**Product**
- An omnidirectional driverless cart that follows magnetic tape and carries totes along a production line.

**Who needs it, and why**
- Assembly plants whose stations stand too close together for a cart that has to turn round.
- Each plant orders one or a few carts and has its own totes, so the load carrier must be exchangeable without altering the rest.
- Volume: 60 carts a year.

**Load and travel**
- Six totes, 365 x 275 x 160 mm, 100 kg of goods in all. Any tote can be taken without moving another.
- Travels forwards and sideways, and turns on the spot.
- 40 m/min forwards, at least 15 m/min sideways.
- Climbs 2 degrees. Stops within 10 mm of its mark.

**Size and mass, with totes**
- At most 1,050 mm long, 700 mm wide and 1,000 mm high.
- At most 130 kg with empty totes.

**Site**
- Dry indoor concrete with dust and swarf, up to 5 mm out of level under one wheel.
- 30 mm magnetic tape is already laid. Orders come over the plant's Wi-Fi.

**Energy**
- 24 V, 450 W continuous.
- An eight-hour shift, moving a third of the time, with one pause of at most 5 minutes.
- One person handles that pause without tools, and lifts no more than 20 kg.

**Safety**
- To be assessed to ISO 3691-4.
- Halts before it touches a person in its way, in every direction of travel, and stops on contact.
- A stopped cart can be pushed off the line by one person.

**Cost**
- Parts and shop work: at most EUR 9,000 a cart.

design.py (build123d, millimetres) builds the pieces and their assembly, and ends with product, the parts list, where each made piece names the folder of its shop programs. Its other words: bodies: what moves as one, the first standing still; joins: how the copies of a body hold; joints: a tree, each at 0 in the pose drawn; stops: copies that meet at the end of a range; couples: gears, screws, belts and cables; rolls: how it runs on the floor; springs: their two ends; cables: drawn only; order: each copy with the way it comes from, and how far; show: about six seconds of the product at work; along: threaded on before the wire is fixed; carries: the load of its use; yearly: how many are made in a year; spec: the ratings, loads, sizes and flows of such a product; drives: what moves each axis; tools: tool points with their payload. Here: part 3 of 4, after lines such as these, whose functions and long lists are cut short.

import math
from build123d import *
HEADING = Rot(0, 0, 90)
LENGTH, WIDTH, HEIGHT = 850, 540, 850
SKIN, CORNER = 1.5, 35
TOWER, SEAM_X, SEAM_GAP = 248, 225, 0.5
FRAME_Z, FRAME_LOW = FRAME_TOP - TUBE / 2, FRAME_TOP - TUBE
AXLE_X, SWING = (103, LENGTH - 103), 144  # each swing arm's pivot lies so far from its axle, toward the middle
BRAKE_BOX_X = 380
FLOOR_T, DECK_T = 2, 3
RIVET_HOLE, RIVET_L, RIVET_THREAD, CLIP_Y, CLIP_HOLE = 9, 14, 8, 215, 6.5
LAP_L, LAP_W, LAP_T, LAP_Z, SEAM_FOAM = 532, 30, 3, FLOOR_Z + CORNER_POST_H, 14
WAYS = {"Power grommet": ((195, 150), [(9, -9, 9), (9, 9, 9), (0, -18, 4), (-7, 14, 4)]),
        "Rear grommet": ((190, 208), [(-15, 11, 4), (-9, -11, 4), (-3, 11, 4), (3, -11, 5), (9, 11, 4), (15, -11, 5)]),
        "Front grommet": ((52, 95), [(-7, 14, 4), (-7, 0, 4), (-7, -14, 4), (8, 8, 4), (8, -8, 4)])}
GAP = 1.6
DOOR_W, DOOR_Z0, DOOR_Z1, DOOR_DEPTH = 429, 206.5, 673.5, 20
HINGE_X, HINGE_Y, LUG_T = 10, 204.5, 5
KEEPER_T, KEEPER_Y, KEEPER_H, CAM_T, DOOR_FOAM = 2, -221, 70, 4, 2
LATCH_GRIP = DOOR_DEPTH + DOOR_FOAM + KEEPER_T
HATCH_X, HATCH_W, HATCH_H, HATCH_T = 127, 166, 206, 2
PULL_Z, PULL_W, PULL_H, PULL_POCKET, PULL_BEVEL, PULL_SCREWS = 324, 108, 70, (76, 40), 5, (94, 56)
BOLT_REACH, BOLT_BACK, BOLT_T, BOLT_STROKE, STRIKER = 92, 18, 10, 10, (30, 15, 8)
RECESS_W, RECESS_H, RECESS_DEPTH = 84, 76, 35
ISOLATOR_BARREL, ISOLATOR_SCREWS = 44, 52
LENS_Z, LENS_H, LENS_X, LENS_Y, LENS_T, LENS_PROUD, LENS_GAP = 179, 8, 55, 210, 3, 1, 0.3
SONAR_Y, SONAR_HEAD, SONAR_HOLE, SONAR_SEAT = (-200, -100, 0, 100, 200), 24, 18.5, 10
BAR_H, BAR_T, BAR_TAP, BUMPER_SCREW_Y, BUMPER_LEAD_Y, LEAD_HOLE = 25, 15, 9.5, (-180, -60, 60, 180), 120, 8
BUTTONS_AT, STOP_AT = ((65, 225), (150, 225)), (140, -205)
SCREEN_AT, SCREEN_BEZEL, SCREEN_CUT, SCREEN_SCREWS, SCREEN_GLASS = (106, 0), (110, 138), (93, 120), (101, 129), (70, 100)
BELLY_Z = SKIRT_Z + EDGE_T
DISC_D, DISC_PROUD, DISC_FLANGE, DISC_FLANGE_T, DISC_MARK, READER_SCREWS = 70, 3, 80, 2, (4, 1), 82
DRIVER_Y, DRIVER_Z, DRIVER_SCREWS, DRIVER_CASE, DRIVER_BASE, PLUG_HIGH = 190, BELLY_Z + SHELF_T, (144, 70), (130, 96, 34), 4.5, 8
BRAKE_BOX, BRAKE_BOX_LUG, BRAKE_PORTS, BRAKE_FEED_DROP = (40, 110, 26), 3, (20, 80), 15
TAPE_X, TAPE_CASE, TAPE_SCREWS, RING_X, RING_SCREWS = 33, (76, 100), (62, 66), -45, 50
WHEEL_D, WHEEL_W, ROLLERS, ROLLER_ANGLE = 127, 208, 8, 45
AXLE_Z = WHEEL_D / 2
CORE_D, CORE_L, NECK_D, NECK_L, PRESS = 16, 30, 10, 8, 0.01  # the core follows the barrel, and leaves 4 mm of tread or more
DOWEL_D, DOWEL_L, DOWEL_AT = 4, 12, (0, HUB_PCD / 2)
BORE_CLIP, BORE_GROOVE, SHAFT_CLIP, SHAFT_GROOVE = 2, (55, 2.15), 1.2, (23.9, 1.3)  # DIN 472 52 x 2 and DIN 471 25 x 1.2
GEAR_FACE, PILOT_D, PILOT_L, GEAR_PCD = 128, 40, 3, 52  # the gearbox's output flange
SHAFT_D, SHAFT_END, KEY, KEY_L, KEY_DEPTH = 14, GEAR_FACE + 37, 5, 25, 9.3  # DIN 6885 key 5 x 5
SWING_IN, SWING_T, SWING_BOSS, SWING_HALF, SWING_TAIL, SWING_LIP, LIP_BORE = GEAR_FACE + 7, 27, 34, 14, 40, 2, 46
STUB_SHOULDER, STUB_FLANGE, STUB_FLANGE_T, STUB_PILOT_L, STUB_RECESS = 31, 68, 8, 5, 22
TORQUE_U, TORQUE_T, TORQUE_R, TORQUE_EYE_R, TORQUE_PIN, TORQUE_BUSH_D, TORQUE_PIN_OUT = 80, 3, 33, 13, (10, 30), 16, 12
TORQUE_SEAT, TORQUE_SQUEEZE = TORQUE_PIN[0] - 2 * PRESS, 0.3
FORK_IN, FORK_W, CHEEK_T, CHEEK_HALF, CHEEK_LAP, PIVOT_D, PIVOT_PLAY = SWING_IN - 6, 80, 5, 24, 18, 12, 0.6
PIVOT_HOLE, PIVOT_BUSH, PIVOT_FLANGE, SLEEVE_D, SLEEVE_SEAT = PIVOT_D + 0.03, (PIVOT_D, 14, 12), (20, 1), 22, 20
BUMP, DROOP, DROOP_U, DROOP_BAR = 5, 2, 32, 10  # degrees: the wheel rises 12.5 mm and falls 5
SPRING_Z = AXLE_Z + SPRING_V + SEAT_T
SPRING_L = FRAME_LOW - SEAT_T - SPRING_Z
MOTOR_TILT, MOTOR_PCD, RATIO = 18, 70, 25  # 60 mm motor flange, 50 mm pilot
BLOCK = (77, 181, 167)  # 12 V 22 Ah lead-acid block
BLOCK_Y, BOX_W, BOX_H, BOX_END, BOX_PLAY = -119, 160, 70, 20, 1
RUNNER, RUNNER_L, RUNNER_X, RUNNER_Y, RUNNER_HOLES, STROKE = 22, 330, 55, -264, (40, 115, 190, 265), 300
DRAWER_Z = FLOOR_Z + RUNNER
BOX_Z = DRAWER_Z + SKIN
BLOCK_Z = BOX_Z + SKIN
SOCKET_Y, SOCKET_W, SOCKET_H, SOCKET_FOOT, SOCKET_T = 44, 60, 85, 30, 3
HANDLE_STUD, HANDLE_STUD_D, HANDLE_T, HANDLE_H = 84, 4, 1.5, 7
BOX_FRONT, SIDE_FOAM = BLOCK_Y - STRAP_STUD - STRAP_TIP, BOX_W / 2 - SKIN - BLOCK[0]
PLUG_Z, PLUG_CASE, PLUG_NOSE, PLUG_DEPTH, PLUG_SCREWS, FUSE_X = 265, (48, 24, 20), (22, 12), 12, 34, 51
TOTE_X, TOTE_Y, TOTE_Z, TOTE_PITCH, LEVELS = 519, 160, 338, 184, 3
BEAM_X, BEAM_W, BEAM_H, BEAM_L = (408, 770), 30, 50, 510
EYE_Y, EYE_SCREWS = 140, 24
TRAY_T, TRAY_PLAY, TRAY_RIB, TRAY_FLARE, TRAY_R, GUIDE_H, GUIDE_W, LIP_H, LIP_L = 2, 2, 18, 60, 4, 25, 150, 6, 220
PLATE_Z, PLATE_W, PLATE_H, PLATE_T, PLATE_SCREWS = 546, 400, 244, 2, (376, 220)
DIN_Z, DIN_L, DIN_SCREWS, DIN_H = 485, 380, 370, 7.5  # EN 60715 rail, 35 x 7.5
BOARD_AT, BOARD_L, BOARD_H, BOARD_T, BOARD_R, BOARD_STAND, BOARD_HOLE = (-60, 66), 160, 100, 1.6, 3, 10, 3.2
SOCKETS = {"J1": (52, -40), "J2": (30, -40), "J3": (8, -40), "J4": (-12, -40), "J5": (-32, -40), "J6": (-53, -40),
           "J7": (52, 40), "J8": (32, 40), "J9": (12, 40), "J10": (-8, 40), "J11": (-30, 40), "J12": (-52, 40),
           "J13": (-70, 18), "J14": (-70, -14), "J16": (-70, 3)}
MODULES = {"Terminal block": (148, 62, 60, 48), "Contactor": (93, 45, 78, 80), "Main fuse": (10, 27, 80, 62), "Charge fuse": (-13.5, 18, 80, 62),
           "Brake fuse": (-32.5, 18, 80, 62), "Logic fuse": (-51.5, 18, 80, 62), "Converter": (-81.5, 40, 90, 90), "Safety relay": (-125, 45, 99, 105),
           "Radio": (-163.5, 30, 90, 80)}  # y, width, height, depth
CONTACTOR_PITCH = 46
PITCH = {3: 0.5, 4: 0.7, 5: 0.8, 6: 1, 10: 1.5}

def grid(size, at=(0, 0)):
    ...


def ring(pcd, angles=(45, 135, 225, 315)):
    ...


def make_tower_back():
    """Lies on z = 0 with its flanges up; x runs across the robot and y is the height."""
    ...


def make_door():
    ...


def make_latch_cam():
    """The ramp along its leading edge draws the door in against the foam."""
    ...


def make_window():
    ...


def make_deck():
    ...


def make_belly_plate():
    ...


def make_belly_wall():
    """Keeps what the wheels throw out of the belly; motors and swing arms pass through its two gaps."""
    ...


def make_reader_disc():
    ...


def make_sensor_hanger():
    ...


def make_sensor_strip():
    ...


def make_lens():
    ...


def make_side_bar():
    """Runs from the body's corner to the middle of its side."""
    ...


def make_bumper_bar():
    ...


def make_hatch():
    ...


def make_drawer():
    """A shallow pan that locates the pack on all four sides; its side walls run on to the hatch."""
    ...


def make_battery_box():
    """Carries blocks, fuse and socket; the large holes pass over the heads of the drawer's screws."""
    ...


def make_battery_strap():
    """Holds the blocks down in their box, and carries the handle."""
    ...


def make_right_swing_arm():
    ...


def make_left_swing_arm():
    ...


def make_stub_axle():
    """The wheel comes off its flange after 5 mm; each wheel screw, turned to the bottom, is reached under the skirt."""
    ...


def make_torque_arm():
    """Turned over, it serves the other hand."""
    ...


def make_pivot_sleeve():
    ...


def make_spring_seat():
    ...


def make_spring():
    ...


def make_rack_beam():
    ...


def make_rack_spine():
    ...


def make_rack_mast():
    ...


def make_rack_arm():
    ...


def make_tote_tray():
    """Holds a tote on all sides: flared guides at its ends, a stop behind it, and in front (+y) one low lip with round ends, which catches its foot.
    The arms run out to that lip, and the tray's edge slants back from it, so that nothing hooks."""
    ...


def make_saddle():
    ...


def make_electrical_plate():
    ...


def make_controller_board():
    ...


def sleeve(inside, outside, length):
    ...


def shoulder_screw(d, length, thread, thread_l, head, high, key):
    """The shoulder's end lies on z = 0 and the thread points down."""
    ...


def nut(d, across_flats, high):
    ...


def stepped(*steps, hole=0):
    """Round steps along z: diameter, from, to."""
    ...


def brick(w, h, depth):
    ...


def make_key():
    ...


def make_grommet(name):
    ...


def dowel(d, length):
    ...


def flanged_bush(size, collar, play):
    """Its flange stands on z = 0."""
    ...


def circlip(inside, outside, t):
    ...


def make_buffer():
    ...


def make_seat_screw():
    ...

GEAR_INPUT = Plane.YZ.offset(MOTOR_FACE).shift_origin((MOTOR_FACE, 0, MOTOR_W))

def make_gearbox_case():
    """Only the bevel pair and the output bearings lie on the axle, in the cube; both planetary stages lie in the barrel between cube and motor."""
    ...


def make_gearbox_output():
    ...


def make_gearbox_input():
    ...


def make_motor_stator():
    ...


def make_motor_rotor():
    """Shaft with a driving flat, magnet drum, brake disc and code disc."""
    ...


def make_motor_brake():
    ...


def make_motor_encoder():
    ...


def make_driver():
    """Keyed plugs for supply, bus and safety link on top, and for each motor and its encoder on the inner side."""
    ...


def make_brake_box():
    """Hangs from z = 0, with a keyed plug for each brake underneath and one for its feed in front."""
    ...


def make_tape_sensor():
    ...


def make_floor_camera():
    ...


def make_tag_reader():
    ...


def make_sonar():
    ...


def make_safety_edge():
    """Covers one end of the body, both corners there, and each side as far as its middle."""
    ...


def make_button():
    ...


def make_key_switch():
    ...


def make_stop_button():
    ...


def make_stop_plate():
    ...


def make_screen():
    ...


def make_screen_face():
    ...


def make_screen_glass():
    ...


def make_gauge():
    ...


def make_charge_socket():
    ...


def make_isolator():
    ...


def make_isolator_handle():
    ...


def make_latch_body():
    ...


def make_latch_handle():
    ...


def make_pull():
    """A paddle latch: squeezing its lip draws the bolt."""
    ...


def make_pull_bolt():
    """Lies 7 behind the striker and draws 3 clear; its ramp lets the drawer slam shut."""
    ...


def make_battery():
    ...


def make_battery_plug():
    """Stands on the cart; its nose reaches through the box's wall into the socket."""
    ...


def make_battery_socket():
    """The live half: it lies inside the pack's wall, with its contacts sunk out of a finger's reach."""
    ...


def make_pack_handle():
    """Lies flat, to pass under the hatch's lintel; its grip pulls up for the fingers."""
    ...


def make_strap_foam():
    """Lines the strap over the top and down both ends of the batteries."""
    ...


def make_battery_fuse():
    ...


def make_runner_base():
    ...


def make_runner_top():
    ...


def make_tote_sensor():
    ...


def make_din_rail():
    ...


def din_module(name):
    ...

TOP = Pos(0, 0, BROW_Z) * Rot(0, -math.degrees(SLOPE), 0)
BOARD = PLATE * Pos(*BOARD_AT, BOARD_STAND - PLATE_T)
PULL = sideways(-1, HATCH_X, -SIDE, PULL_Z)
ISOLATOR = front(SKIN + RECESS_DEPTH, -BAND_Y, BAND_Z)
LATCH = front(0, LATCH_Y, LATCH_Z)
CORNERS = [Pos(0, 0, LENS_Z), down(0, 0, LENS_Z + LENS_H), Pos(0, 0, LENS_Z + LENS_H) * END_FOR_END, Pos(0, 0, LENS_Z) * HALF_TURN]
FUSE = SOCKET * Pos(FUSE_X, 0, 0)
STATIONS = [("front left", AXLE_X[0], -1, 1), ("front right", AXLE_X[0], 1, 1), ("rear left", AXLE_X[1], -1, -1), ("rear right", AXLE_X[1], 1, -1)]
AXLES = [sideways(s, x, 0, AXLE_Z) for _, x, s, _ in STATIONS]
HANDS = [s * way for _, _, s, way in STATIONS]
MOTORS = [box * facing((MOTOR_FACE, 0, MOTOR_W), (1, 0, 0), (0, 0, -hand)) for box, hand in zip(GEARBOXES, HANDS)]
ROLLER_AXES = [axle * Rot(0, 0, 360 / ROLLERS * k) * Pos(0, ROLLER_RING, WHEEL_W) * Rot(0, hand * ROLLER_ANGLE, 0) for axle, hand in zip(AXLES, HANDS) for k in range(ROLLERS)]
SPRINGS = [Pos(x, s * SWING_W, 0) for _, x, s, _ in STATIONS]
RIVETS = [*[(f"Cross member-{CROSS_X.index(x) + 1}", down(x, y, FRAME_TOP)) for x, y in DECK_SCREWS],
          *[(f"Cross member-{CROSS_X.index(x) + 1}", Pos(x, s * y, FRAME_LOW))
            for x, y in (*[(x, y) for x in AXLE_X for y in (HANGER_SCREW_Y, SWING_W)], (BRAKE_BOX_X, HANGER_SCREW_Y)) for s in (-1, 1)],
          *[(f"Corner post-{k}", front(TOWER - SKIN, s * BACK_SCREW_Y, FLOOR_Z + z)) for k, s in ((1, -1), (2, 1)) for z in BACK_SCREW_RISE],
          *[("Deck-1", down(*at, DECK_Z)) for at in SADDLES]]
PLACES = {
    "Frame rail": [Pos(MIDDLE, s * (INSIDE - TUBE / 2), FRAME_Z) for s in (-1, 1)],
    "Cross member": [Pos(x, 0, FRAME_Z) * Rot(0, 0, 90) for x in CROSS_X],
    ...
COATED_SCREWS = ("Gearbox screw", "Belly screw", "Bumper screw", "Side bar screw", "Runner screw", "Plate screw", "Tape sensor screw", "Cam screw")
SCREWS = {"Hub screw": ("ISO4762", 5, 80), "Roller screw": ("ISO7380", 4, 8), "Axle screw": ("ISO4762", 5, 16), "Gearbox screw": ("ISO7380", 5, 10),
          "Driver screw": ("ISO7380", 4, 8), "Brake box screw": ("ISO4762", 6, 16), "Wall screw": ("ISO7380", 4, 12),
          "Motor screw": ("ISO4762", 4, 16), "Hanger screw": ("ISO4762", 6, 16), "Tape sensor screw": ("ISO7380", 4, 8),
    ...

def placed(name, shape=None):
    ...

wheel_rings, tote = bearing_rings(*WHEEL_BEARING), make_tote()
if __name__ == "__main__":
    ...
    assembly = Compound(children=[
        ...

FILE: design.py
        *placed("Roller screw"),  # Roller screw
        *placed("Stub axle", make_stub_axle()),  # Stub axle
        *placed("Key", make_key()),  # Key
        *placed("Hub washer", sleeve(5.3, 20, 3)),  # Hub washer
        *placed("Axle screw"),  # Axle screw
        *placed("Swing arm right", make_right_swing_arm()),  # Swing arm right
        *placed("Swing arm left", make_left_swing_arm()),  # Swing arm left
        *placed("Wheel bearing inner", wheel_rings[0]),  # Wheel bearing inner
        *placed("Wheel bearing outer", wheel_rings[1]),  # Wheel bearing outer
        *placed("Bore circlip", circlip(LIP_BORE, BORE_GROOVE[0], BORE_CLIP)),  # Bore circlip
        *placed("Shaft circlip", circlip(SHAFT_GROOVE[0], STUB_SHOULDER, SHAFT_CLIP)),  # Shaft circlip
        *placed("Torque arm", make_torque_arm()),  # Torque arm
        *placed("Torque bush", flanged_bush((TORQUE_PIN[0], TORQUE_BUSH_D + TORQUE_SQUEEZE, 8), (20, 2), -TORQUE_SQUEEZE)),  # Torque bush
        *placed("Torque pin", dowel(*TORQUE_PIN)),  # Torque pin
        *placed("Gearbox case", make_gearbox_case()),  # Gearbox case
        *placed("Gearbox output", make_gearbox_output()),  # Gearbox output
        *placed("Gearbox input", make_gearbox_input()),  # Gearbox input
        *placed("Gearbox screw"),  # Gearbox screw
        *placed("Motor stator", make_motor_stator()),  # Motor stator
        *placed("Motor rotor", make_motor_rotor()),  # Motor rotor
        *placed("Motor brake", make_motor_brake()),  # Motor brake
        *placed("Motor encoder", make_motor_encoder()),  # Motor encoder
        *placed("Motor screw"),  # Motor screw
        *placed("Pivot sleeve", make_pivot_sleeve()),  # Pivot sleeve
        *placed("Pivot bush", flanged_bush(PIVOT_BUSH, PIVOT_FLANGE, 0.06)),  # Pivot bush
        *placed("Pivot pin", shoulder_screw(PIVOT_D, FORK_W, 10, 16, 18, 9, 6)),  # Pivot pin
        *placed("Pivot washer", sleeve(10.5, 20, 2)),  # Pivot washer
        *placed("Pivot nut", nut(10, 16, 11.4)),  # Pivot nut
        *placed("Spring", make_spring()),  # Spring
        *placed("Spring seat", make_spring_seat()),  # Spring seat
        *placed("Seat screw", make_seat_screw()),  # Seat screw
        *placed("Buffer", make_buffer()),  # Buffer
        *placed("Motor driver", make_driver()),  # Motor driver
        *placed("Driver screw"),  # Driver screw
        *placed("Brake box", make_brake_box()),  # Brake box
        *placed("Brake box screw"),  # Brake box screw
        *placed("Sensor hanger", make_sensor_hanger()),  # Sensor hanger
        *placed("Hanger screw"),  # Hanger screw
        *placed("Tape sensor", make_tape_sensor()),  # Tape sensor
        *placed("Tape sensor screw"),  # Tape sensor screw
        *placed("Floor camera", make_floor_camera()),  # Floor camera
        *placed("Camera screw"),  # Camera screw
        *placed("Belly plate", make_belly_plate()),  # Belly plate
        *placed("Belly screw"),  # Belly screw
        *placed("Belly wall", make_belly_wall()),  # Belly wall
        *placed("Wall screw"),  # Wall screw
        *placed("Wall nut", nut(4, 7, 5)),  # Wall nut
        *placed("Reader disc", make_reader_disc()),  # Reader disc
        *placed("Tag reader", make_tag_reader()),  # Tag reader
        *placed("Reader screw"),  # Reader screw
        *placed("Bumper bar", make_bumper_bar()),  # Bumper bar
        *placed("Side bar", make_side_bar()),  # Side bar
        *placed("Safety edge", make_safety_edge()),  # Safety edge
        *placed("Bumper screw"),  # Bumper screw
        *placed("Side bar screw"),  # Side bar screw
        *placed("Lead grommet", stepped((LEAD_HOLE + 4 * PRESS, -10, 0), (12, 0, 2), hole=4.5)),  # Lead grommet
        *placed("Sensor strip", make_sensor_strip()),  # Sensor strip
        *placed("Sonar", make_sonar()),  # Sonar
        *placed("Sonar nut", nut(18, 24, 4)),  # Sonar nut
        *placed("Lens", make_lens()),  # Lens
        *placed("Lamp", brick(22, LENS_H, 6)),  # Lamp
        *placed("Button", make_button()),  # Button
        *placed("Stop plate", make_stop_plate()),  # Stop plate
        *placed("Stop button", make_stop_button()),  # Stop button
        *placed("Ring nut", sleeve(22, 29, 6)),  # Ring nut
        *placed("Screen", make_screen()),  # Screen
        *placed("Screen face", make_screen_face()),  # Screen face
        *placed("Screen glass", make_screen_glass()),  # Screen glass
        *placed("Screen screw"),  # Screen screw
        *placed("Battery gauge", make_gauge()),  # Battery gauge
        *placed("Isolator", make_isolator()),  # Isolator
        *placed("Isolator handle", make_isolator_handle()),  # Isolator handle
        *placed("Isolator screw"),  # Isolator screw
        *placed("Charge socket", make_charge_socket()),  # Charge socket
        *placed("Socket nut", nut(16, 19, 4)),  # Socket nut
        *placed("Window", make_window()),  # Window
        *placed("Window screw"),  # Window screw
        *placed("Antenna", brick(60, 40, 6)),  # Antenna
        *placed("Sounder", stepped((30, 0, 24), (22, -12, 0))),  # Sounder
        *placed("Power grommet", make_grommet("Power grommet")),  # Power grommet
        *placed("Rear grommet", make_grommet("Rear grommet")),  # Rear grommet
        *placed("Front grommet", make_grommet("Front grommet")),  # Front grommet
        *placed("Door", make_door()),  # Door
        *placed("Hinge pin", shoulder_screw(6, 4, 5, 6, 10, 4, 3)),  # Hinge pin
        *placed("Hinge washer", sleeve(6.4, 12, GAP)),  # Hinge washer
        *placed("Door foam", brick(14, KEEPER_H - 10, DOOR_FOAM)),  # Door foam
        *placed("Latch body", make_latch_body()),  # Latch body
        *placed("Latch handle", make_latch_handle()),  # Latch handle
        *placed("Latch cam", make_latch_cam()),  # Latch cam

        *placed("Cam screw"),  # Cam screw
        *placed("Cam washer", sleeve(4.3, 12, 1)),  # Cam washer
        *placed("Runner base", make_runner_base()),  # Runner base
        *placed("Runner top", make_runner_top()),  # Runner top
        *placed("Runner screw"),  # Runner screw
        *placed("Battery fuse", make_battery_fuse()),  # Battery fuse
        *placed("Battery socket", make_battery_socket()),  # Battery socket
        *placed("Battery plug", make_battery_plug()),  # Battery plug
        *placed("Plug screw"),  # Plug screw
        *placed("Drawer", make_drawer()),  # Drawer
        *placed("Hatch", make_hatch()),  # Hatch
        *placed("Pull", make_pull()),  # Pull
        *placed("Pull bolt", make_pull_bolt()),  # Pull bolt
        *placed("Pull screw"),  # Pull screw
        *placed("Pull nut", nut(3, 5.5, 4)),  # Pull nut
        *placed("Battery box", make_battery_box()),  # Battery box
        *placed("Battery", make_battery()),  # Battery
        *placed("Battery strap", make_battery_strap()),  # Battery strap
        *placed("Strap stud", stepped((5, 0, 12))),  # Strap stud
        *placed("Strap nut", nut(5, 8, 6.2)),  # Strap nut
        *placed("Pack handle", make_pack_handle()),  # Pack handle
        *placed("Handle stud", stepped((HANDLE_STUD_D, 0, 10))),  # Handle stud
        *placed("Handle nut", nut(4, 7, 5)),  # Handle nut
        *placed("Strap foam", make_strap_foam()),  # Strap foam
        *placed("Side foam", brick(BLOCK[1] - 20, 50, SIDE_FOAM)),  # Side foam
        *placed("Tower back", make_tower_back()),  # Tower back
        *placed("Back screw"),  # Back screw
        *placed("Seam foam", brick(SEAM_FOAM, LAP_L, HEIGHT - SKIN - LAP_Z - LAP_T)),  # Seam foam
        *placed("Brake release", make_key_switch()),  # Brake release
        *placed("Electrical plate", make_electrical_plate()),  # Electrical plate
        *placed("Plate screw"),  # Plate screw
        *placed("Board standoff", sleeve(3, 4.2, BOARD_STAND)),  # Board standoff
        *placed("Controller board", make_controller_board()),  # Controller board
        *placed("Board screw"),  # Board screw
        *placed("DIN rail", make_din_rail()),  # DIN rail
        *placed("Rail screw"),  # Rail screw
        *placed("Rail nut", nut(4, 7, 5)),  # Rail nut
        *placed("Terminal block", din_module("Terminal block")),  # Terminal block
        *placed("Contactor", din_module("Contactor")),  # Contactor
        *placed("Main fuse", din_module("Main fuse")),  # Main fuse
        *placed("Charge fuse", din_module("Charge fuse")),  # Charge fuse
        *placed("Brake fuse", din_module("Brake fuse")),  # Brake fuse
        *placed("Logic fuse", din_module("Logic fuse")),  # Logic fuse
        *placed("Converter", din_module("Converter")),  # Converter
        *placed("Safety relay", din_module("Safety relay")),  # Safety relay
        *placed("Radio", din_module("Radio")),  # Radio
        *placed("Deck", make_deck()),  # Deck
        *placed("Deck grommet", stepped((19, -2, 0), (16, 0, DECK_T), (21, DECK_T, DECK_T + 2), hole=10)),  # Deck grommet
        *placed("Deck screw"),  # Deck screw
        *placed("Rack beam", make_rack_beam()),  # Rack beam
        *placed("Rack spine", make_rack_spine()),  # Rack spine
        *placed("Rack mast", make_rack_mast()),  # Rack mast
        *placed("Rack arm", make_rack_arm()),  # Rack arm
        *placed("Tote tray", make_tote_tray()),  # Tote tray
        *placed("Saddle", make_saddle()),  # Saddle
        *placed("Saddle screw"),  # Saddle screw
        *placed("Tote sensor", make_tote_sensor()),  # Tote sensor
        *placed("Tote sensor screw"),  # Tote sensor screw
        *placed("Grey tote", tote),  # Grey tote
        *placed("Orange tote", tote),  # Orange tote
        *placed("Yellow tote", tote),  # Yellow tote
    ])


# The product

def copies(*names):
    return [f"{name}-{k + 1}" for name in names for k in range(len(PLACES[name]))]


def share(k, parts, *names):
    """The k-th of so many equal shares of each piece's copies."""
    return [c for name in names for c in copies(name)[k * len(PLACES[name]) // parts:(k + 1) * len(PLACES[name]) // parts]]


def point(place, x=0, y=0, z=0):
    return [round(v, 5) + 0 for v in (place * Pos(x, y, z)).position]


def world(v):
    return point(HEADING, *v)


def way(place, x=0, y=0, z=1):
    return [round(v, 5) for v in (place * Pos(x, y, z)).position - place.position]


def thread(d, start, end, male=False, pitch=None):
    return {"male": male, "d": d, "pitch": pitch or PITCH[d], "from": list(start), "to": list(end)}


def threads(d, points, z0, z1, place=Pos()):
    return [thread(d, point(place, *p, z0), point(place, *p, z1)) for p in points]


def made(folder, material, finish, **more):
    return {"folder": folder, "material": material, "finish": finish, **more}


def bought(name, finish, grams, material="ABS", **more):
    return {"bought": name, "finish": finish, "material": material, "grams": grams, **more}


YELLOW, BLACK, BRIGHT = "#f0ec14 paint", "#1c1c1c paint", "zinc steel"
DC01, S235, S355, ALU, STAINLESS = "steel DC01", "mild steel S235", "structural steel S355", "aluminium 6061-T6", "stainless steel 304"
GEARBOX = "right-angle gearbox, 65 frame, 25:1, 25 N m: two planetary input stages, spiral-bevel output stage, 14 mm keyed shaft with lip seal"
MOTOR = "brushless servo motor 24 V 100 W 3000 rpm 0.32 N m with 24 V power-off brake and 1024-line encoder"
SCREEN, LATCH_UNIT = "4.3-inch touch panel 24 V 4 W", "quarter-turn cabinet latch with detent, M22"
ISOLATOR_UNIT, CONNECTOR = "rotary battery isolator 48 V 63 A with detent", "blind-mate battery connector 2 x 50 A, keyed"
PADDLE, RUNNER_UNIT = "recessed paddle latch 108 x 70 with sprung slam bolt", "telescopic ball rail 22 x 22 x 330, 300 stroke, M4 tapped, with damped end stops"
BEARING_UNIT = "3205-2RS double-row angular contact ball bearing, 25 x 52 x 20.6"
CENTRE = [(0, 0)]
tote = {"bought": "polypropylene stacking tote 365 x 275 x 160", "material": "PP", "grams": 900, "prop": True}

PIECES = {
    "Frame rail": made("frame_rail", S235, YELLOW),
    "Cross member": made("cross_member", S235, YELLOW),
    "Fork cheek": made("fork_cheek", S235, YELLOW),
    "Droop bar": made("droop_bar", S235, YELLOW),
    "Tower floor": made("tower_floor", DC01, YELLOW),
    "Socket bracket": made("socket_bracket", S235, YELLOW),
    "Bolt striker": made("bolt_striker", S235, YELLOW),
    "Corner post": made("corner_post", DC01, YELLOW),
    "Roof lap": made("roof_lap", S235, YELLOW),
    "Plate lug": made("plate_lug", S235, YELLOW),
    "Left side": made("left_side", DC01, YELLOW),
    "Right side": made("right_side", DC01, YELLOW),
    "Front panel": made("front_panel", DC01, YELLOW),
    "Rear panel": made("rear_panel", DC01, YELLOW),
    "Tower top": made("tower_top", DC01, YELLOW),
    "Skirt edge": made("skirt_edge", S235, YELLOW),
    "Side shelf": made("side_shelf", S235, YELLOW),
    "Deck rim": made("deck_rim", STAINLESS, "stainless steel"),
    "Recess": made("recess", DC01, YELLOW),
    "Window frame": made("window_frame", S235, YELLOW),
    "Hinge lug": made("hinge_lug", S235, YELLOW),
    "Latch keeper": made("latch_keeper", DC01, YELLOW),
    "Tower back": made("tower_back", DC01, YELLOW),
    "Door": made("door", DC01, YELLOW),
    "Latch cam": made("latch_cam", S355, BRIGHT),
    "Window": made("window", "acrylic", "black plastic"),
    "Deck": made("deck", "aluminium 5052-H32", BLACK),
    "Belly plate": made("belly_plate", DC01, "#2a2a2a paint"),
    "Belly wall": made("belly_wall", DC01, "#2a2a2a paint"),
    "Reader disc": made("reader_disc", "acetal (POM)", "#2a2a2a plastic"),
    "Sensor hanger": made("sensor_hanger", "aluminium 5052-H32", "aluminium"),
    "Sensor strip": made("sensor_strip", "ABS", "#262424 plastic"),
    "Lens": made("lens", "acrylic", "#e0300c plastic"),
    "Bumper bar": made("bumper_bar", ALU, "aluminium"),
    "Side bar": made("side_bar", ALU, "aluminium"),
    "Hatch": made("hatch", DC01, YELLOW),
    "Drawer": made("drawer", DC01, YELLOW),
    "Battery strap": made("battery_strap", DC01, BLACK),
    "Star right": made("star_right", S355, BRIGHT),
    "Star left": made("star_left", S355, BRIGHT),
    "Hub": made("hub", ALU, "aluminium"),
    "Roller tread": made("roller_tread", "TPU", "black rubber"),
    "Roller core": made("roller_core", ALU, "aluminium"),
    "Roller pin": made("roller_pin", "alloy steel 42CrMo4", "blackened steel"),
    "Stub axle": made("stub_axle", "steel C45", "blackened steel"),
    "Swing arm right": made("swing_arm_right", ALU, "aluminium"),
    "Swing arm left": made("swing_arm_left", ALU, "aluminium"),
    "Torque arm": made("torque_arm", S235, BRIGHT),
    "Pivot sleeve": made("pivot_sleeve", "steel C45", "blackened steel"),
    "Spring seat": made("spring_seat", ALU, "aluminium"),
    "Spring": made("spring", "spring steel", "blackened steel"),
    "Rack beam": made("rack_beam", S235, BLACK),
    "Rack spine": made("rack_spine", S235, BLACK),
    "Rack mast": made("rack_mast", S235, BLACK),
    "Rack arm": made("rack_arm", S355, BLACK),
    "Tote tray": made("tote_tray", S235, BLACK),
    "Saddle": made("saddle", ALU, "aluminium"),
    "Electrical plate": made("electrical_plate", "galvanised steel DX51D", BRIGHT),
    "Controller board": made("controller_board", "FR4", "green plastic"),
    "Battery box": made("battery_box", DC01, BLACK),

    **{name: {"bought": f"{standard} M{d}x{length}" + (" pre-coated with thread lock to DIN 267-27" if name in COATED_SCREWS else "")}
       for name, (standard, d, length) in SCREWS.items()},
    "Wheel bearing inner": bought(BEARING_UNIT, "steel", 70, "steel"),
    "Wheel bearing outer": bought(BEARING_UNIT, "steel", 110, "steel"),
    "Hub dowel": {"bought": f"ISO2338 {DOWEL_D}x{DOWEL_L}"},
    "Torque pin": {"bought": "ISO2338 {}x{}".format(*TORQUE_PIN)},
    "Seat screw": {"bought": "ISO10642 M6x16"},
    "Pivot washer": {"bought": "ISO7089 M10"},
    "Pivot nut": {"bought": "ISO7040 M10"},
    "Hinge washer": {"bought": "NYLON M6"},
    "Strap stud": {"bought": "STUD M5x12"},
    "Strap nut": {"bought": "ISO7040 M5"},
    "Handle stud": {"bought": "STUD M4x10"},
    "Handle nut": {"bought": "ISO10511 M4"},
    "Wall nut": {"bought": "ISO10511 M4"},
    "Rail nut": {"bought": "ISO10511 M4"},
    "Pull nut": {"bought": "ISO10511 M3"},
    "Board standoff": {"bought": "STANDOFF M3x10"},
    "Rivet nut": bought("knurled flush-head rivet nut M6", BRIGHT, 4, "steel", threads=threads(6, CENTRE, RIVET_L - RIVET_THREAD, RIVET_L)),
    "Cable clip": bought("push-in nylon clip for three 4 mm leads", "black plastic", 3, "PA6"),
    # The foam strips are drawn as squeezed, by a quarter to a third.
    "Door foam": bought("self-adhesive EPDM foam strip 14 x 3", "black rubber", 1, "foam"),
    "Side foam": bought("self-adhesive EPDM foam strip 50 x 2", "black rubber", 3, "foam"),
    "Strap foam": bought("self-adhesive EPDM foam strip 20 x 6", "black rubber", 6, "foam"),
    "Seam foam": bought("self-adhesive EPDM foam strip 14 x 4", "black rubber", 4, "foam"),
    "Roller bush": bought("flanged self-lubricating polymer bush 6 x 7 x 10", "grey plastic", 0.2, "PA6-GF30"),
    "Bore circlip": bought("circlip DIN 472 52 x 2", "blackened steel", 8, "spring steel", flexible=True),
    "Shaft circlip": bought("circlip DIN 471 25 x 1.2", "blackened steel", 2, "spring steel", flexible=True),
    "Torque bush": bought("flanged polyurethane bush 10 x 16 x 8", "black rubber", 2, "TPU"),
    "Hub washer": bought("heavy washer 5.3 x 20 x 3", BRIGHT, 7, "steel"),
    "Cam washer": bought("large washer ISO 7093, 4.3 x 12 x 1", BRIGHT, 1, "steel"),
    "Key": bought("parallel key DIN 6885 A 5 x 5 x 25", "steel", 5, "steel"),
    "Pivot bush": bought("flanged PTFE-lined bush 12 x 14 x 12", "bronze", 5, "steel"),
    "Pivot pin": bought("shoulder screw ISO 7379 12 x 80, M10, hardened and ground", "steel", 96, "steel", threads=[thread(10, (0, 0, 0), (0, 0, -16), True)]),
    "Hinge pin": bought("shoulder screw 6 x 4, M5", "stainless steel", 4, "stainless steel", threads=[thread(5, (0, 0, 0), (0, 0, -6), True)]),
    "Buffer": bought("conical rubber buffer 25 x 35, 70 Shore A, with M6 stud", "black rubber", 26, "rubber NR", threads=[thread(6, (0, 0, 0), (0, 0, -20), True)]),
    **{name: bought(f"membrane grommet for a 48 mm hole, pierced for {len(holes)} leads", "black rubber", 12, "rubber") for name, (_, holes) in WAYS.items()},
    "Deck grommet": bought("rubber grommet for a 16 mm hole", "black rubber", 1, "rubber"),
    "Lead grommet": bought("push-in rubber grommet for an 8 mm hole", "black rubber", 1, "rubber"),
    "Runner base": bought(RUNNER_UNIT, BRIGHT, 455, "steel", threads=threads(4, [(0, y) for y in RUNNER_HOLES], 0, 7)),
    "Runner top": bought(RUNNER_UNIT, BRIGHT, 365, "steel", threads=threads(4, [(0, y) for y in RUNNER_HOLES], RUNNER, RUNNER - 6)),
    "Ring nut": bought("knurled ring nut M22 x 1", "chrome", 8, "brass", threads=[thread(22, (0, 0, 0), (0, 0, 6), pitch=1)]),
    "Sonar nut": bought("sensor nut M18 x 1", "chrome", 7, "brass", threads=[thread(18, (0, 0, 0), (0, 0, 4), pitch=1)]),
    "Socket nut": bought("panel nut M16 x 1", "chrome", 4, "brass", threads=[thread(16, (0, 0, 0), (0, 0, 4), pitch=1)]),
    "Gearbox case": bought(GEARBOX, "aluminium", 2000, "aluminium", threads=[*threads(5, ring(GEAR_PCD), GEAR_FACE, GEAR_FACE - 8), *threads(4, ring(MOTOR_PCD), 0, -11, GEAR_INPUT.location)]),
    "Gearbox output": bought(GEARBOX, "steel", 420, "steel", threads=threads(5, CENTRE, SHAFT_END, SHAFT_END - 15)),
    "Gearbox input": bought(GEARBOX, "steel", 260, "steel"),
    "Motor stator": bought(MOTOR, "black paint", 800, "aluminium"),
    "Motor rotor": bought(MOTOR, "steel", 340, "steel"),
    "Motor brake": bought(MOTOR, "black paint", 350, "steel"),
    "Motor encoder": bought(MOTOR, "black plastic", 50),
    "Motor driver": bought("twin servo driver 24 V, 2 x 10 A (20 A peak), CAN, with its own logic supply, encoder inputs, ready contact, safe torque off and safely limited speed",
                           "black paint", 520, "aluminium"),
    "Brake box": bought("brake supply module 24 V 2 A, four outputs with varistors and reduced holding voltage", "grey plastic", 130),
    "Tape sensor": bought("16-point magnetic tape sensor 24 V 1 W, RS-485", "aluminium", 330, "aluminium", threads=threads(4, grid(TAPE_SCREWS), 0, -8)),
    "Floor camera": bought("floor-code camera with ring light 24 V 3 W, RS-485", "black plastic", 140, threads=threads(4, [(0, s * RING_SCREWS / 2) for s in (1, -1)], 0, -8)),
    "Tag reader": bought("RFID tag reader 24 V 1 W, RS-485", "black plastic", 210, threads=threads(4, grid(READER_SCREWS), 0, 8)),
    "Safety edge": bought("pressure-sensitive safety edge 30 x 45, made up as a U of 630 x 469 outside, with sensing corners and closed ends", "black rubber", 1300, "rubber EPDM"),
    "Sonar": bought("ultrasonic range sensor M18 x 1, 24 V 0.3 W, RS-485 and two-channel field output", "stainless steel", 40, "stainless steel", threads=[thread(18, (0, 0, 0), (0, 0, -30), True, 1)]),
    "Lamp": bought("red LED marker module 24 V 0.5 W", "white plastic", 3, "PC"),
    "Button": bought("green push button 22 mm, 24 V 2 A", "#1d4a2c plastic", 40, "PC", threads=[thread(22, (0, 0, 0), (0, 0, -16), True, 1)]),
    "Brake release": bought("spring-return key switch 22 mm, key free only at rest, one NO and one NC contact 24 V 6 A", "chrome", 70, "zinc", threads=[thread(22, (0, 0, 0), (0, 0, -16), True, 1)]),
    "Stop button": bought("emergency stop button 22 mm, three NC contacts 24 V 6 A", "#d01818 plastic", 60, "PC", threads=[thread(22, (0, 0, 0), (0, 0, -18), True, 1)]),
    "Stop plate": bought("yellow backing plate for a 22 mm stop button", "#d8b818 plastic", 7),
    "Screen": bought(SCREEN, "black plastic", 230, threads=threads(3, grid(SCREEN_SCREWS), 0, 5)),
    "Screen face": bought(SCREEN, "#9c9ca8 plastic", 8),
    "Screen glass": bought(SCREEN, "#9db8f0 plastic", 25, "glass"),
    "Battery gauge": bought("snap-in battery gauge 24 V 0.3 W, RS-485", "#a8a8a0 plastic", 35),
    "Isolator": bought(ISOLATOR_UNIT, "#b8a810 plastic", 170, "PA6", threads=threads(4, grid(ISOLATOR_SCREWS), 0, 6)),
    "Isolator handle": bought(ISOLATOR_UNIT, "#c01008 plastic", 40, "PA6"),
    "Charge socket": bought("keyed four-pole charging socket M16, 60 V 12 A, with two pilot poles that the charger's plug bridges", "black plastic", 18, "PA6",
                            threads=[thread(16, (0, 0, 0), (0, 0, -14), True, 1)]),
    "Antenna": bought("self-adhesive Wi-Fi patch antenna", "black plastic", 15),
    "Sounder": bought("panel sounder 22 mm, 24 V 0.5 W", "black plastic", 25, threads=[thread(22, (0, 0, 0), (0, 0, -12), True, 1)]),
    "Latch body": bought(LATCH_UNIT, "#b8b4b0 paint", 90, "zinc", threads=[thread(22, (0, 0, 0), (0, 0, -14), True, 1)]),
    "Latch handle": bought(LATCH_UNIT, "#c8c4c0 paint", 45, "zinc", threads=threads(4, CENTRE, -LATCH_GRIP - CAM_T, 8 - LATCH_GRIP)),
    "Pull": bought(PADDLE, "stainless steel", 170, "stainless steel"),
    "Pull bolt": bought(PADDLE, "stainless steel", 45, "stainless steel"),
    "Battery": bought("sealed lead-acid battery 12 V 22 Ah", "#303030 plastic", 6200),
    "Pack handle": bought("pull-up strap handle 184 x 20 with spring-steel core, for 40 kg", "black rubber", 55, "PVC"),
    "Battery plug": bought(CONNECTOR + ", plug", "grey plastic", 45, "PA6", threads=threads(4, [(s * PLUG_SCREWS / 2, 0) for s in (1, -1)], 0, 9)),
    "Battery socket": bought(CONNECTOR + ", socket", "grey plastic", 40, "PA6", threads=threads(4, [(s * PLUG_SCREWS / 2, 0) for s in (1, -1)], 0, 9)),
    "Battery fuse": bought("covered fuse holder with 40 A bolt-down fuse", "black plastic", 40, "PA6", threads=threads(4, [(s * PLUG_SCREWS / 2, 0) for s in (1, -1)], 0, 9)),
    "Tote sensor": bought("diffuse photoelectric sensor 24 V 0.4 W", "black plastic", 25),
    "DIN rail": bought("DIN rail 35 x 7.5, 390 long", BRIGHT, 135, "steel"),
    "Terminal block": bought("two-pole distribution block 80 A, with a terminal for the brakes", "grey plastic", 160, "PA6"),
    "Contactor": bought("DC contactor 40 A with 24 V coil, varistor, mirror contact, and one NO and one NC auxiliary contact of 3 A", "#505458 plastic", 420, "PA6"),
    "Main fuse": bought("fuse holder with 30 A fuse", "white plastic", 90, "PA6"),
    "Charge fuse": bought("fuse holder with 8 A fuse", "white plastic", 55, "PA6"),
    "Brake fuse": bought("fuse holder with 3 A fuse", "white plastic", 55, "PA6"),
    "Logic fuse": bought("fuse holder with 4 A fuse", "white plastic", 55, "PA6"),
    "Converter": bought("isolated DC converter 24 V to 24 V 60 W, which cuts out under 21 V", "grey plastic", 220),
    "Safety relay": bought("configurable two-channel safety relay 24 V with edge, field and inhibit inputs, speed-select outputs and manual reset", "#e8c010 plastic", 280, "PA6"),
    "Radio": bought("Wi-Fi serial bridge 24 V 2 W", "#284878 plastic", 150),
    "Grey tote": {**tote, "finish": "#8c8c8c plastic"},
    "Orange tote": {**tote, "finish": "#ee9c14 plastic"},
    "Yellow tote": {**tote, "finish": "#dcae28 plastic"},
}

X, Y, Z, FORWARD, LEFT, DOWN = [1, 0, 0], [0, 1, 0], [0, 0, 1], [-1, 0, 0], [0, -1, 0], [0, 0, -1]
TOTE_COPIES = ["Grey tote-1", "Yellow tote-2", "Orange tote-1", "Orange tote-2", "Yellow tote-1", "Grey tote-2"]
SIDES = ["Left side-1", "Right side-1"]


def put(what, direction=None, travel=60):
    return {"put": what if isinstance(what, list) else [what], **({"from": world(direction), "travel": travel} if direction else {})}


def via(what, *moves):
    return {**put(what), "path": [world(move) for move in moves]}


def group(name, *steps):
    return {"group": name, "steps": list(steps)}


def pairs(first, second, how):
    """Joins copy to copy, or one copy to all."""
    first = first * len(second) if len(first) == 1 else first
    return [[a, b, how] for a, b in zip(first, second)]


bodies = {
    "frame": ["Cross member-1"],
    "door": [*copies("Door", "Latch body"), "Ring nut-5"],
    "latch": copies("Latch handle", "Latch cam", "Cam washer", "Cam screw"),
    "isolator": copies("Isolator handle"),
    "drawer": [*copies("Drawer", "Hatch", "Pull", "Pull screw", "Pull nut", "Runner top"), *share(1, 2, "Runner screw")],
    "pack": [*copies("Battery box", "Battery", "Battery strap", "Strap foam", "Side foam", "Strap stud", "Strap nut", "Pack handle", "Handle stud", "Handle nut",
                     "Battery socket", "Battery fuse"), *copies("Plug screw")[2:]],
    "drawer bolt": copies("Pull bolt"),
}
joints = [
    {"name": "door", "type": "hinge", "on": "frame", "moves": "door", "at": [HINGE_X, HINGE_Y, DOOR_Z0], "axis": DOWN, "range": [0, 98],
     "after": {"latch": 90}, "holds_by": "hand"},
    {"name": "latch", "type": "hinge", "on": "door", "moves": "latch", "at": point(LATCH), "axis": FORWARD, "range": [0, 90], "holds_by": ["Latch body-1", "Latch handle-1"]},
    {"name": "isolator", "type": "hinge", "on": "frame", "moves": "isolator", "at": point(ISOLATOR), "axis": FORWARD, "range": [0, 90], "holds_by": ["Isolator-1", "Isolator handle-1"]},
    {"name": "drawer", "type": "slide", "on": "frame", "moves": "drawer", "at": [HATCH_X, 0, DRAWER_Z], "axis": LEFT, "range": [0, STROKE], "after": {"drawer bolt": BOLT_STROKE}},
    {"name": "drawer bolt", "type": "slide", "on": "drawer", "moves": "drawer bolt", "at": point(PULL, z=-BOLT_BACK - BOLT_T / 2), "axis": X, "range": [0, BOLT_STROKE],
     "holds_by": ["Pull-1", "Pull bolt-1"]},
    {"name": "pack", "type": "slide", "on": "drawer", "moves": "pack", "at": [HATCH_X, BLOCK_Y, BOX_Z], "axis": Z, "range": [0, HATCH_H],
     "after": {"drawer bolt": BOLT_STROKE, "drawer": STROKE}, "comes_out": True, "holds_by": "hand"},
]
stops = [{"joint": "door", "at": 0, "between": ["Door-1", "Door foam-1"]},
         {"joint": "pack", "at": 0, "between": ["Battery box-1", "Drawer-1"]},
         *[{"joint": "drawer", "at": at, "between": ["Runner top-1", "Runner base-1"]} for at in (0, STROKE)],
         *[{"joint": "drawer bolt", "at": at, "between": ["Pull bolt-1", "Pull-1"]} for at in (0, BOLT_STROKE)]]
RIVET_NUTS = copies("Rivet nut")

# The body is MIG welded (the stainless rim with 309L wire), its outside seams and edges ground smooth, and powder coated as one with the rim masked.
joins = [
    *[[rail, member, "weld"] for rail in copies("Frame rail") for member in copies("Cross member")],
    *pairs(["Cross member-2"] * 4 + ["Cross member-4"] * 4, copies("Fork cheek"), "weld"),
    *[join for k, bar in enumerate(copies("Droop bar")) for join in pairs([bar], share(k, len(STATIONS), "Fork cheek"), "weld")],
    *[join for k, post in enumerate(copies("Corner post")) for join in pairs([post], [*share(k, 2, "Plate lug"), "Roof lap-1"], "weld")],
    ["Roof lap-1", "Tower top-1", "weld"],
    [SIDES[0], "Bolt striker-1", "weld"],
    *pairs(["Tower floor-1"], [*copies("Frame rail", "Socket bracket", "Corner post"), "Front panel-1"], "weld"),
    *[join for name in ("Frame rail", "Corner post", "Side shelf", "Skirt edge", "Deck rim") for join in pairs(SIDES[::-1] if name in ("Side shelf", "Skirt edge") else SIDES, copies(name), "weld")],
    *[[side, c, "weld"] for side in SIDES for c in copies("Front panel", "Rear panel", "Tower top")],
    *pairs(["Front panel-1"], copies("Tower top", "Recess", "Window frame", "Hinge lug", "Latch keeper", "Skirt edge"), "weld"),
    *pairs(["Rear panel-1"], copies("Deck rim", "Skirt edge"), "weld"),
    ["Drawer-1", "Hatch-1", "weld"],
    *[join for spine in copies("Rack spine") for join in pairs([spine], copies("Rack beam", "Rack mast"), "weld")],
    *pairs(copies("Rack mast") * LEVELS, copies("Rack arm"), "weld"),
    *[[tray, arm, "weld"] for k in range(LEVELS) for tray in share(k, LEVELS, "Tote tray") for arm in share(k, LEVELS, "Rack arm")],
    *pairs(TOTE_COPIES, copies("Tote tray"), "rests"),
    *pairs(copies("Bumper bar"), copies("Safety edge"), "glue"),
    *[join for k, edge in enumerate(copies("Safety edge")) for join in pairs([edge], share(k, 2, "Side bar"), "glue")],
    *pairs(copies("Bumper bar"), copies("Lead grommet"), "press"),
    *pairs(copies("Lens"), [SIDES[1], SIDES[0], SIDES[1], SIDES[0]], "glue"),
    *pairs(copies("Lens"), copies("Lamp"), "glue"),
    ["Door foam-1", "Latch keeper-1", "glue"],
    ["Seam foam-1", "Roof lap-1", "glue"],
    ["Strap foam-1", "Battery strap-1", "glue"],
    *pairs(["Battery box-1"], copies("Side foam"), "glue"),
    ["Cable clip-1", "Cross member-5", "snap"],
    ["Antenna-1", "Window-1", "glue"],
    *pairs(["Screen-1"], copies("Screen face", "Screen glass"), "glue"),
    ["Deck grommet-1", "Deck-1", "snap"],
    ["Battery gauge-1", "Tower top-1", "snap"],
    *pairs(["Tower floor-1"], copies(*WAYS), "snap"),
    *pairs(["DIN rail-1"], copies(*MODULES), "snap"),
    *pairs(["Battery box-1"], copies("Strap stud"), "press"),
    *pairs(["Battery strap-1"], copies("Handle stud"), "press"),
    *pairs(["Electrical plate-1"], copies("Board standoff"), "press"),
    *pairs([host for host, _ in RIVETS], RIVET_NUTS, "press"),
]
couples, springs, drives, tyres, drive_groups, drive_steps = [], [], [], [], [], []
stars = {1: iter(copies("Star right")), -1: iter(copies("Star left"))}
arms = {1: iter(copies("Swing arm right")), -1: iter(copies("Swing arm left"))}

for i, (name, x, s, toward) in enumerate(STATIONS):
    def own(*names):
        return share(i, len(STATIONS), *names)

    out, inward, tail = [0, s, 0], [0, -s, 0], way(MOTORS[i])
    outer_star, inner_star, arm = next(stars[HANDS[i]]), next(stars[HANDS[i]]), next(arms[HANDS[i]])
    hub, stub, rotor, pinion, output, low_seat, top_seat = own("Hub", "Stub axle", "Motor rotor", "Gearbox input", "Gearbox output", "Spring seat")
    bodies[f"{name} carrier"] = [arm, low_seat, *own("Seat screw", "Wheel bearing outer", "Bore circlip", "Pivot sleeve", "Pivot bush", "Torque arm", "Torque bush", "Torque pin",
                                                     "Gearbox case", "Gearbox screw", "Motor stator", "Motor brake", "Motor encoder", "Motor screw")]
    bodies[f"{name} wheel"] = [outer_star, inner_star, *own("Hub", "Hub dowel", "Hub screw", "Roller pin", "Roller screw", "Stub axle", "Shaft circlip",
                                                           "Key", "Hub washer", "Axle screw", "Gearbox output", "Wheel bearing inner")]
    bodies[f"{name} rotor"] = [rotor, pinion]
    joints += [
        {"name": f"{name} spring", "type": "hinge", "on": "frame", "moves": f"{name} carrier", "at": [x + toward * SWING, s * (FORK_IN + FORK_W / 2), AXLE_Z],
         "axis": [0, toward, 0], "range": [-DROOP, BUMP]},
        {"name": f"{name} wheel", "type": "hinge", "on": f"{name} carrier", "moves": f"{name} wheel", "at": [x, s * WHEEL_W, AXLE_Z], "axis": LEFT},
        {"name": f"{name} rotor", "type": "hinge", "on": f"{name} carrier", "moves": f"{name} rotor", "at": point(MOTORS[i]), "axis": tail},
    ]
    stops += [{"joint": f"{name} spring", "at": BUMP, "between": [low_seat, *own("Buffer")]},
              {"joint": f"{name} spring", "at": -DROOP, "between": [arm, *own("Droop bar")]}]
    couples.append({"follows": f"{name} rotor", "drive": f"{name} wheel", "ratio": HANDS[i] * RATIO, "between": [pinion, output], "unit": True})
    # 0.32 N m x 25 x 0.9 at the wheel; 3000 rpm gives 48 m/min, of which 40 are used
    drives.append({"joint": f"{name} wheel", "by": own("Motor stator", "Motor rotor"), "rated": 7.2, "peak": 21, "speed": 3000 / RATIO * 6, "brake": True})
    tyres.append([f"{name} wheel", *own("Roller tread")])
    springs.append({"copy": own("Spring")[0], "from": ["frame", point(HEADING * SPRINGS[i], z=SPRING_Z + SPRING_L)], "to": [f"{name} carrier", point(HEADING * SPRINGS[i], z=SPRING_Z)]})
    joins += [*pairs([arm], own("Wheel bearing outer", "Pivot sleeve", "Torque pin"), "press"), *pairs(own("Pivot sleeve"), own("Pivot bush"), "press"),
              *pairs(own("Torque bush"), own("Torque arm", "Torque pin"), "press"), *pairs([hub], own("Hub dowel"), "press"), [stub, *own("Wheel bearing inner"), "press"],
              *pairs([arm, stub], own("Bore circlip", "Shaft circlip"), "snap")]

    wheel_steps = [put(hub), put(own("Hub dowel")[0], out, 15), put(own("Hub dowel")[1], inward, 15), put(outer_star, out), put(inner_star, inward)]
    for k in range(i * ROLLERS, (i + 1) * ROLLERS):
        (tread,), (core,), (pin,), bushes, ends = (share(k, len(ROLLER_AXES), f"Roller {part}") for part in ("tread", "core", "pin", "bush", "screw"))
        roller, axis = f"{name} roller {k % ROLLERS + 1}", ROLLER_AXES[k]
        ahead, behind = way(axis), way(axis, z=-1)
        bodies[roller] = [tread, core, *bushes]
        joints.append({"name": roller, "type": "hinge", "on": f"{name} wheel", "moves": roller, "at": point(axis), "axis": ahead})
        joins += [[tread, core, "overmould"], *pairs([core], bushes, "press")]
        drive_groups.append(group(roller, put(core), put(tread, ahead, 70), put(bushes[0], behind, 15), put(bushes[1], ahead, 15)))
        wheel_steps += [put(f"@{roller}", way(axis, 0, 1, 0), 35), put(pin, ahead, 80), put(ends[0], behind, 30), put(ends[1], ahead, 30)]

    drive_groups += [
        group(f"{name} wheel", *wheel_steps),
        group(f"{name} gearbox", put(own("Gearbox case", "Gearbox output", "Gearbox input")), put(own("Key"), way(AXLES[i], 1, 0, 0), 45),
              put(own("Torque arm"), out, 45), put(own("Torque bush"), out, 15), put(own("Gearbox screw"), out)),
        # The stub axle is pressed in with the bearing's inner ring standing on a tube.
        group(f"{name} drive", put(arm), put(own("Pivot sleeve"), out, 30), put(own("Pivot bush")[0], inward, 15), put(own("Pivot bush")[1], out, 15),
              put(own("Torque pin"), inward, 25), put(low_seat, Z, 20), put(own("Seat screw"), Z, 20),
              put(own("Wheel bearing inner", "Wheel bearing outer"), inward, 30), put(own("Bore circlip"), inward, 10), put(stub, out, 35), put(own("Shaft circlip"), inward, 15),
              put(f"@{name} gearbox", inward, 45), put(own("Hub washer"), out, 20), put(own("Axle screw"), out, 30),
              put(own("Motor stator", "Motor rotor", "Motor brake", "Motor encoder"), tail), put(own("Motor screw"), tail, 140),
              put(f"@{name} wheel", out, 10), put(own("Hub screw"), out, 85), put(own("Spring"), Z, 20)),
    ]
    drive_steps += [put(top_seat, DOWN, 150), put(own("Buffer"), DOWN, 150), put(f"@{name} drive", DOWN, 170), via(own("Pivot pin"), (0, -s * 98, 0), (0, 0, -50)),
                    via(own("Pivot washer"), (0, s * 17, 0), (0, 0, -50)), via(own("Pivot nut"), (0, s * 15, 0), (0, 0, -50))]

UP_TOP = way(TOP)
OUT_BACK, OUT_DOOR, PULL_SWING = (300, 0, 0), (-200, 0, 0), 35
order = [
    group("front", put("Front panel-1"), put(copies("Recess", "Window frame", "Hinge lug", "Latch keeper"), X)),
    group("floor", put("Tower floor-1"), put("Socket bracket-1", Z), put(copies("Corner post"), Z, 100), put(copies("Plate lug"), FORWARD), put("Roof lap-1", Z)),
    put("Frame rail-1"), put(copies("Cross member"), Y), put("Frame rail-2", Y), put(copies("Fork cheek"), DOWN),
    put(copies("Droop bar")[::2], LEFT, 90), put(copies("Droop bar")[1::2], Y, 90), put("@floor", Z),
    group("left side", put(SIDES[0]), put("Bolt striker-1", Y)), put("@left side", LEFT), put(SIDES[1], Y), put("@front", FORWARD), put("Rear panel-1", X), put(copies("Side shelf"), DOWN),
    put("Skirt edge-1", DOWN), put("Skirt edge-2", DOWN), put("Deck rim-1", Z), put("Deck rim-2", Z), put("Tower top-1", Z),
    put(RIVET_NUTS[:4], Z, 100), put([*RIVET_NUTS[4:14], "Cable clip-1"], DOWN, 150), put(RIVET_NUTS[14:20], X, 30),

    *[step for k, (out, inward) in enumerate(((FORWARD, X), (X, FORWARD))) for step in (
        group(f"bumper {k + 1}", put(f"Safety edge-{k + 1}"), put(f"Bumper bar-{k + 1}", inward),
              put(f"Side bar-{2 * k + 1}", (Y, LEFT)[k]), put(f"Side bar-{2 * k + 2}", (LEFT, Y)[k])), put(f"@bumper {k + 1}", out, 440),
        via(share(k, 2, "Bumper screw", "Lead grommet"), [30 * v for v in inward], (0, 0, -60)),
        via(share(2 * k, 4, "Side bar screw"), [45 * v for v in (Y, LEFT)[k]], (0, 0, -60)),
        via(share(2 * k + 1, 4, "Side bar screw"), [45 * v for v in (LEFT, Y)[k]], (0, 0, -60)),
        put(f"Sensor strip-{k + 1}", out), put(share(k, 2, "Sonar"), out), via(share(k, 2, "Sonar nut"), [40 * v for v in inward], (0, 0, -140)))],
    *[step for k, corner in enumerate(CORNERS) for step in (
        put(f"Lens-{k + 1}", way(corner, -1, 1, 0)), via(f"Lamp-{k + 1}", way(corner, 25, 0, 0), (0, 0, -190)))],
    via(copies(*WAYS), (0, 0, 150), OUT_BACK), via("Sounder-1", (0, 0, 150), OUT_BACK), put("Ring nut-4", DOWN, 200),
    # The battery plug and the isolator's screws pass through the door's opening, so that both parts are changed with the back cover on.
    via("Battery plug-1", (0, -10, 0), OUT_DOOR), via(share(0, 3, "Plug screw"), (0, 20, 0), OUT_DOOR),

    group("strap", put("Battery strap-1"), put(copies("Handle stud"), DOWN, 20), put("Strap foam-1", DOWN, 180), put("Pack handle-1", Z), put(copies("Handle nut"), Z)),
    group("pack", put("Battery box-1"), put(copies("Strap stud"), DOWN, 20), put(copies("Battery socket", "Battery fuse"), Z), put(copies("Plug screw")[2:], Y),
          put(copies("Side foam"), Z, 210), put("Battery-1", Z, 210), put("Battery-2", Z, 210), put("@strap", Z, 210), put(copies("Strap nut"), Z, 210)),
    group("drawer", put("Drawer-1"), put("Hatch-1", LEFT), put(["Runner base-1", "Runner top-1"], DOWN), put(["Runner base-2", "Runner top-2"], DOWN),
          put(share(1, 2, "Runner screw"), Z, 200), put("@pack", Z, 210)),
    put("@drawer", LEFT, 340), put(share(0, 2, "Runner screw"), DOWN, 180),
    {**via(copies("Pull", "Pull bolt"), way(Rot(0, 0, -PULL_SWING), 130, 0, 0)), "turn": {"at": point(HEADING * PULL, -PULL_W / 2), "axis": Z, "angle": -PULL_SWING}},
    put(copies("Pull screw"), LEFT), via(copies("Pull nut"), (0, 8, 0), (0, 0, 130), (0, 100, 0), OUT_BACK),

    put("Stop plate-1", UP_TOP), put(copies("Button", "Stop button", "Battery gauge"), UP_TOP, 80), via(copies("Ring nut")[:3], way(TOP, z=-50), (0, -10, -90), OUT_BACK),
    put(copies("Screen", "Screen face", "Screen glass"), UP_TOP), via(copies("Screen screw"), way(TOP, z=-45), OUT_BACK),
    put(copies("Isolator", "Isolator handle"), FORWARD, 110), via(copies("Isolator screw"), (60, 0, 0), (0, 0, -130), OUT_DOOR),
    put("Charge socket-1", FORWARD), put("Socket nut-1", X, 260), put("Window-1", X, 260), put(copies("Window screw"), X, 260), put("Antenna-1", X, 260),

    group("electrics", put("Electrical plate-1"), put(copies("Board standoff"), X, 20), put("Controller board-1", FORWARD), put(copies("Board screw"), FORWARD),
          put("DIN rail-1", FORWARD), put(copies("Rail screw"), FORWARD), put(copies("Rail nut"), X), put(copies(*MODULES), FORWARD)),
    put("@electrics", FORWARD, 260), put(copies("Plate screw"), FORWARD, 260),

    group("door", put("Door-1"), put(copies("Latch body", "Latch handle"), FORWARD), put("Ring nut-5", X)),
    put("Door foam-1", FORWARD), put("@door", FORWARD), put(copies("Hinge washer"), FORWARD, 30),
    via("Hinge pin-1", (0, 0, 150), OUT_BACK), via("Hinge pin-2", (0, 0, -300), OUT_BACK),
    *[via(c, (30, 0, 0), (0, 0, 230), OUT_BACK) for c in copies("Latch cam", "Cam washer", "Cam screw")],

    group("back", put("Tower back-1"), put("Brake release-1", X), put("Ring nut-6", FORWARD)),
    put("Seam foam-1", Z), via("@back", (60, 0, 0), (0, 0, 100)), put(copies("Back screw"), X, 30),

    group("hanger 1", put("Sensor hanger-1"), put(["Tape sensor-1", "Floor camera-1"], DOWN), put([*share(0, 2, "Tape sensor screw"), *copies("Camera screw")], Z, 110)),
    group("hanger 2", put("Sensor hanger-2"), put("Tape sensor-2", DOWN), put(share(1, 2, "Tape sensor screw"), Z, 110)),
    put("@hanger 1", DOWN, 140), put("@hanger 2", DOWN, 140), put(copies("Hanger screw"), DOWN, 150),
    *drive_groups, *drive_steps,
    via(copies("Motor driver"), (50, 0, 0), (0, 0, 240)), put(copies("Driver screw"), Z, 240), put("Brake box-1", DOWN, 150), put(copies("Brake box screw"), DOWN, 150),
    group("belly", put("Belly plate-1"), put(copies("Belly wall"), Z), put(copies("Wall screw"), DOWN), put(copies("Wall nut"), Z),
          put("Reader disc-1", Z), put("Tag reader-1", Z), put(copies("Reader screw"), DOWN)),
    put("@belly", DOWN, 110), put(copies("Belly screw"), DOWN),

    group("deck", put("Deck-1"), put(RIVET_NUTS[20:], Z), put("Deck grommet-1", Z)),
    via("@deck", (0, 0, 78), (40, 0, 0), (0, 0, 60)), put(copies("Deck screw"), Z, 100),

    group("rack", put("Rack spine-1"), put(copies("Rack mast"), Y), put("Rack spine-2", Y), put("Rack beam-1", FORWARD), put("Rack beam-2", X),
          *[step for k in range(LEVELS) for step in (put(share(k, LEVELS, "Rack arm"), Y, 520), put(f"Tote tray-{2 * k + 1}", LEFT, 260), put(f"Tote tray-{2 * k + 2}", Y, 260))],
          via(copies("Tote sensor"), (-10, 0, 0), (0, 0, -70)), via(copies("Tote sensor screw"), (-30, 0, 0), (0, 0, -50)),
          put(copies("Saddle")[::2], Y), put(copies("Saddle")[1::2], LEFT)),
    put("@rack", Z, 100), put(copies("Saddle screw"), Z, 540),

    *[via(c, (0, 0, LIP_H + 4), (0, 300 if k % 2 else -300, 0)) for k, c in enumerate(TOTE_COPIES)],
]


def lead(d, colour, *corners, on="frame"):
    """A cable along straight runs, bent round each corner at three and a half diameters."""
    line = [Vector(*c) for c in corners]
    ways = [(b - a).normalized() for a, b in zip(line, line[1:])]
    marks = [(line[0], ways[0])]
    for corner, a, b in zip(line[1:], ways, ways[1:]):
        back = 3.5 * d * math.tan(math.radians(a.get_angle(b)) / 2)
        marks += [(corner - a * back, a), (corner + b * back, b)]
    return {"d": d, "finish": f"{colour} rubber", "through": [[on, world(p), world(v)] for p, v in (*marks, (line[-1], ways[-1]))]}


def top_of(name, x, dy=0):
    return x, MODULES[name][0] + dy, DIN_Z + MODULES[name][2] / 2


def foot_of(name, x, dy=0):
    return x, MODULES[name][0] + dy, DIN_Z - MODULES[name][2] / 2


def at_height(p, z):
    return p[0], p[1], z


def by_way_of(z, terminal):
    """From a height, straight into a terminal."""
    return at_height(terminal, z), terminal


def jumper(d, colour, a, b, z):
    """Up or down from one terminal, across, and into the other."""
    return lead(d, colour, a, at_height(a, z), at_height(b, z), b)


def from_board(name, x, up=0):
    """Out of a socket of the controller board, forward to x."""
    start = point(BOARD * Pos(0, up, BOARD_T), *SOCKETS[name])
    return start, (x, start[1], start[2])


def to_driver(k, plug, z):
    """Down from a height into a plug on top of a motor driver."""
    end = point(PLACES["Motor driver"][k], *plug, DRIVER_CASE[2] + PLUG_HIGH)
    return at_height(end, z), end


def under_top(at, depth, clear):
    return point(TOP, *at, -depth), point(TOP, *at, -depth - clear)


def through(grommet, k, *heights):
    """Places above or below one hole of a grommet in the tower's floor."""
    (x, y), holes = WAYS[f"{grommet} grommet"]
    return [(x + holes[k][0], y + holes[k][1], z) for z in heights]


def to_rear_way(name, k):
    """From a socket of the board, forward, and across to above its hole."""
    start, turn = from_board(name, through("Rear", k, 0)[0][0])
    return start, turn, *through("Rear", k, start[2])


def to_tail(k, z):
    """Along the frame at a height, then up into the clip over the rear wheel."""
    y = CLIP_Y + 12 * k
    return (640, y, z), (690, y, FRAME_LOW - 5), (785, y, FRAME_LOW - 5)


def slack(body, motor, d, colour, across, rise, marks, end, direction):
    """Along a motor to its tail, then in a free bend that follows the swing arm."""
    return {"d": d, "finish": f"{colour} rubber", "through": [
        *[[body, point(HEADING * motor, across, rise, along), way(HEADING * motor)] for along in marks], ["frame", world(end), world(direction)]]}


POLE_Y, POLE_Z = BLOCK_Y + BLOCK[1] / 2 - 19.5, BLOCK_Z + BLOCK[2] + 4.5
POLES = [HATCH_X + s * BLOCK[0] / 2 + k * 19 for s in (-1, 1) for k in (-1, 1)]
PLUG_TOP, READER_TOP = PLUG_Z + PLUG_CASE[1] / 2, BELLY_Z + 26
PACK_LEADS_Y, CART_LEADS_Y = BOX_END - SKIN - PLUG_CASE[2] / 2, SOCKET_Y - PLUG_CASE[2] / 2
ISOLATOR_BACK, LAMP_BACK, LAMP_Z, SONAR_BACK = SKIN + RECESS_DEPTH + 50, LENS_T - LENS_PROUD + 6, LENS_Z + LENS_H / 2, 30 - SONAR_SEAT
FIRST, RELEASE_BACK, UNDER_BOARD = -CONTACTOR_PITCH, TOWER - 38, PLATE_Z + BOARD_AT[1] + SOCKETS["J1"][1]
STOP_LEADS = [point(TOP, STOP_AT[0] - 5, STOP_AT[1] + dy, -42) for dy in (5, -5)]
EYE_X, EYE_SIDE = [x - BEAM_W / 2 - 7 for x in BEAM_X], EYE_Y - 17
FUSE_IN, FUSE_OUT = (point(FUSE, x, 12, 9) for x in (15, -7))
BRAKE_FEED, BRAKE_PLUG_Z = (BRAKE_BOX_X - BRAKE_BOX[0] / 2 - PLUG_HIGH, 0, FRAME_LOW - BRAKE_FEED_DROP), FRAME_LOW - BRAKE_BOX[2] - PLUG_HIGH
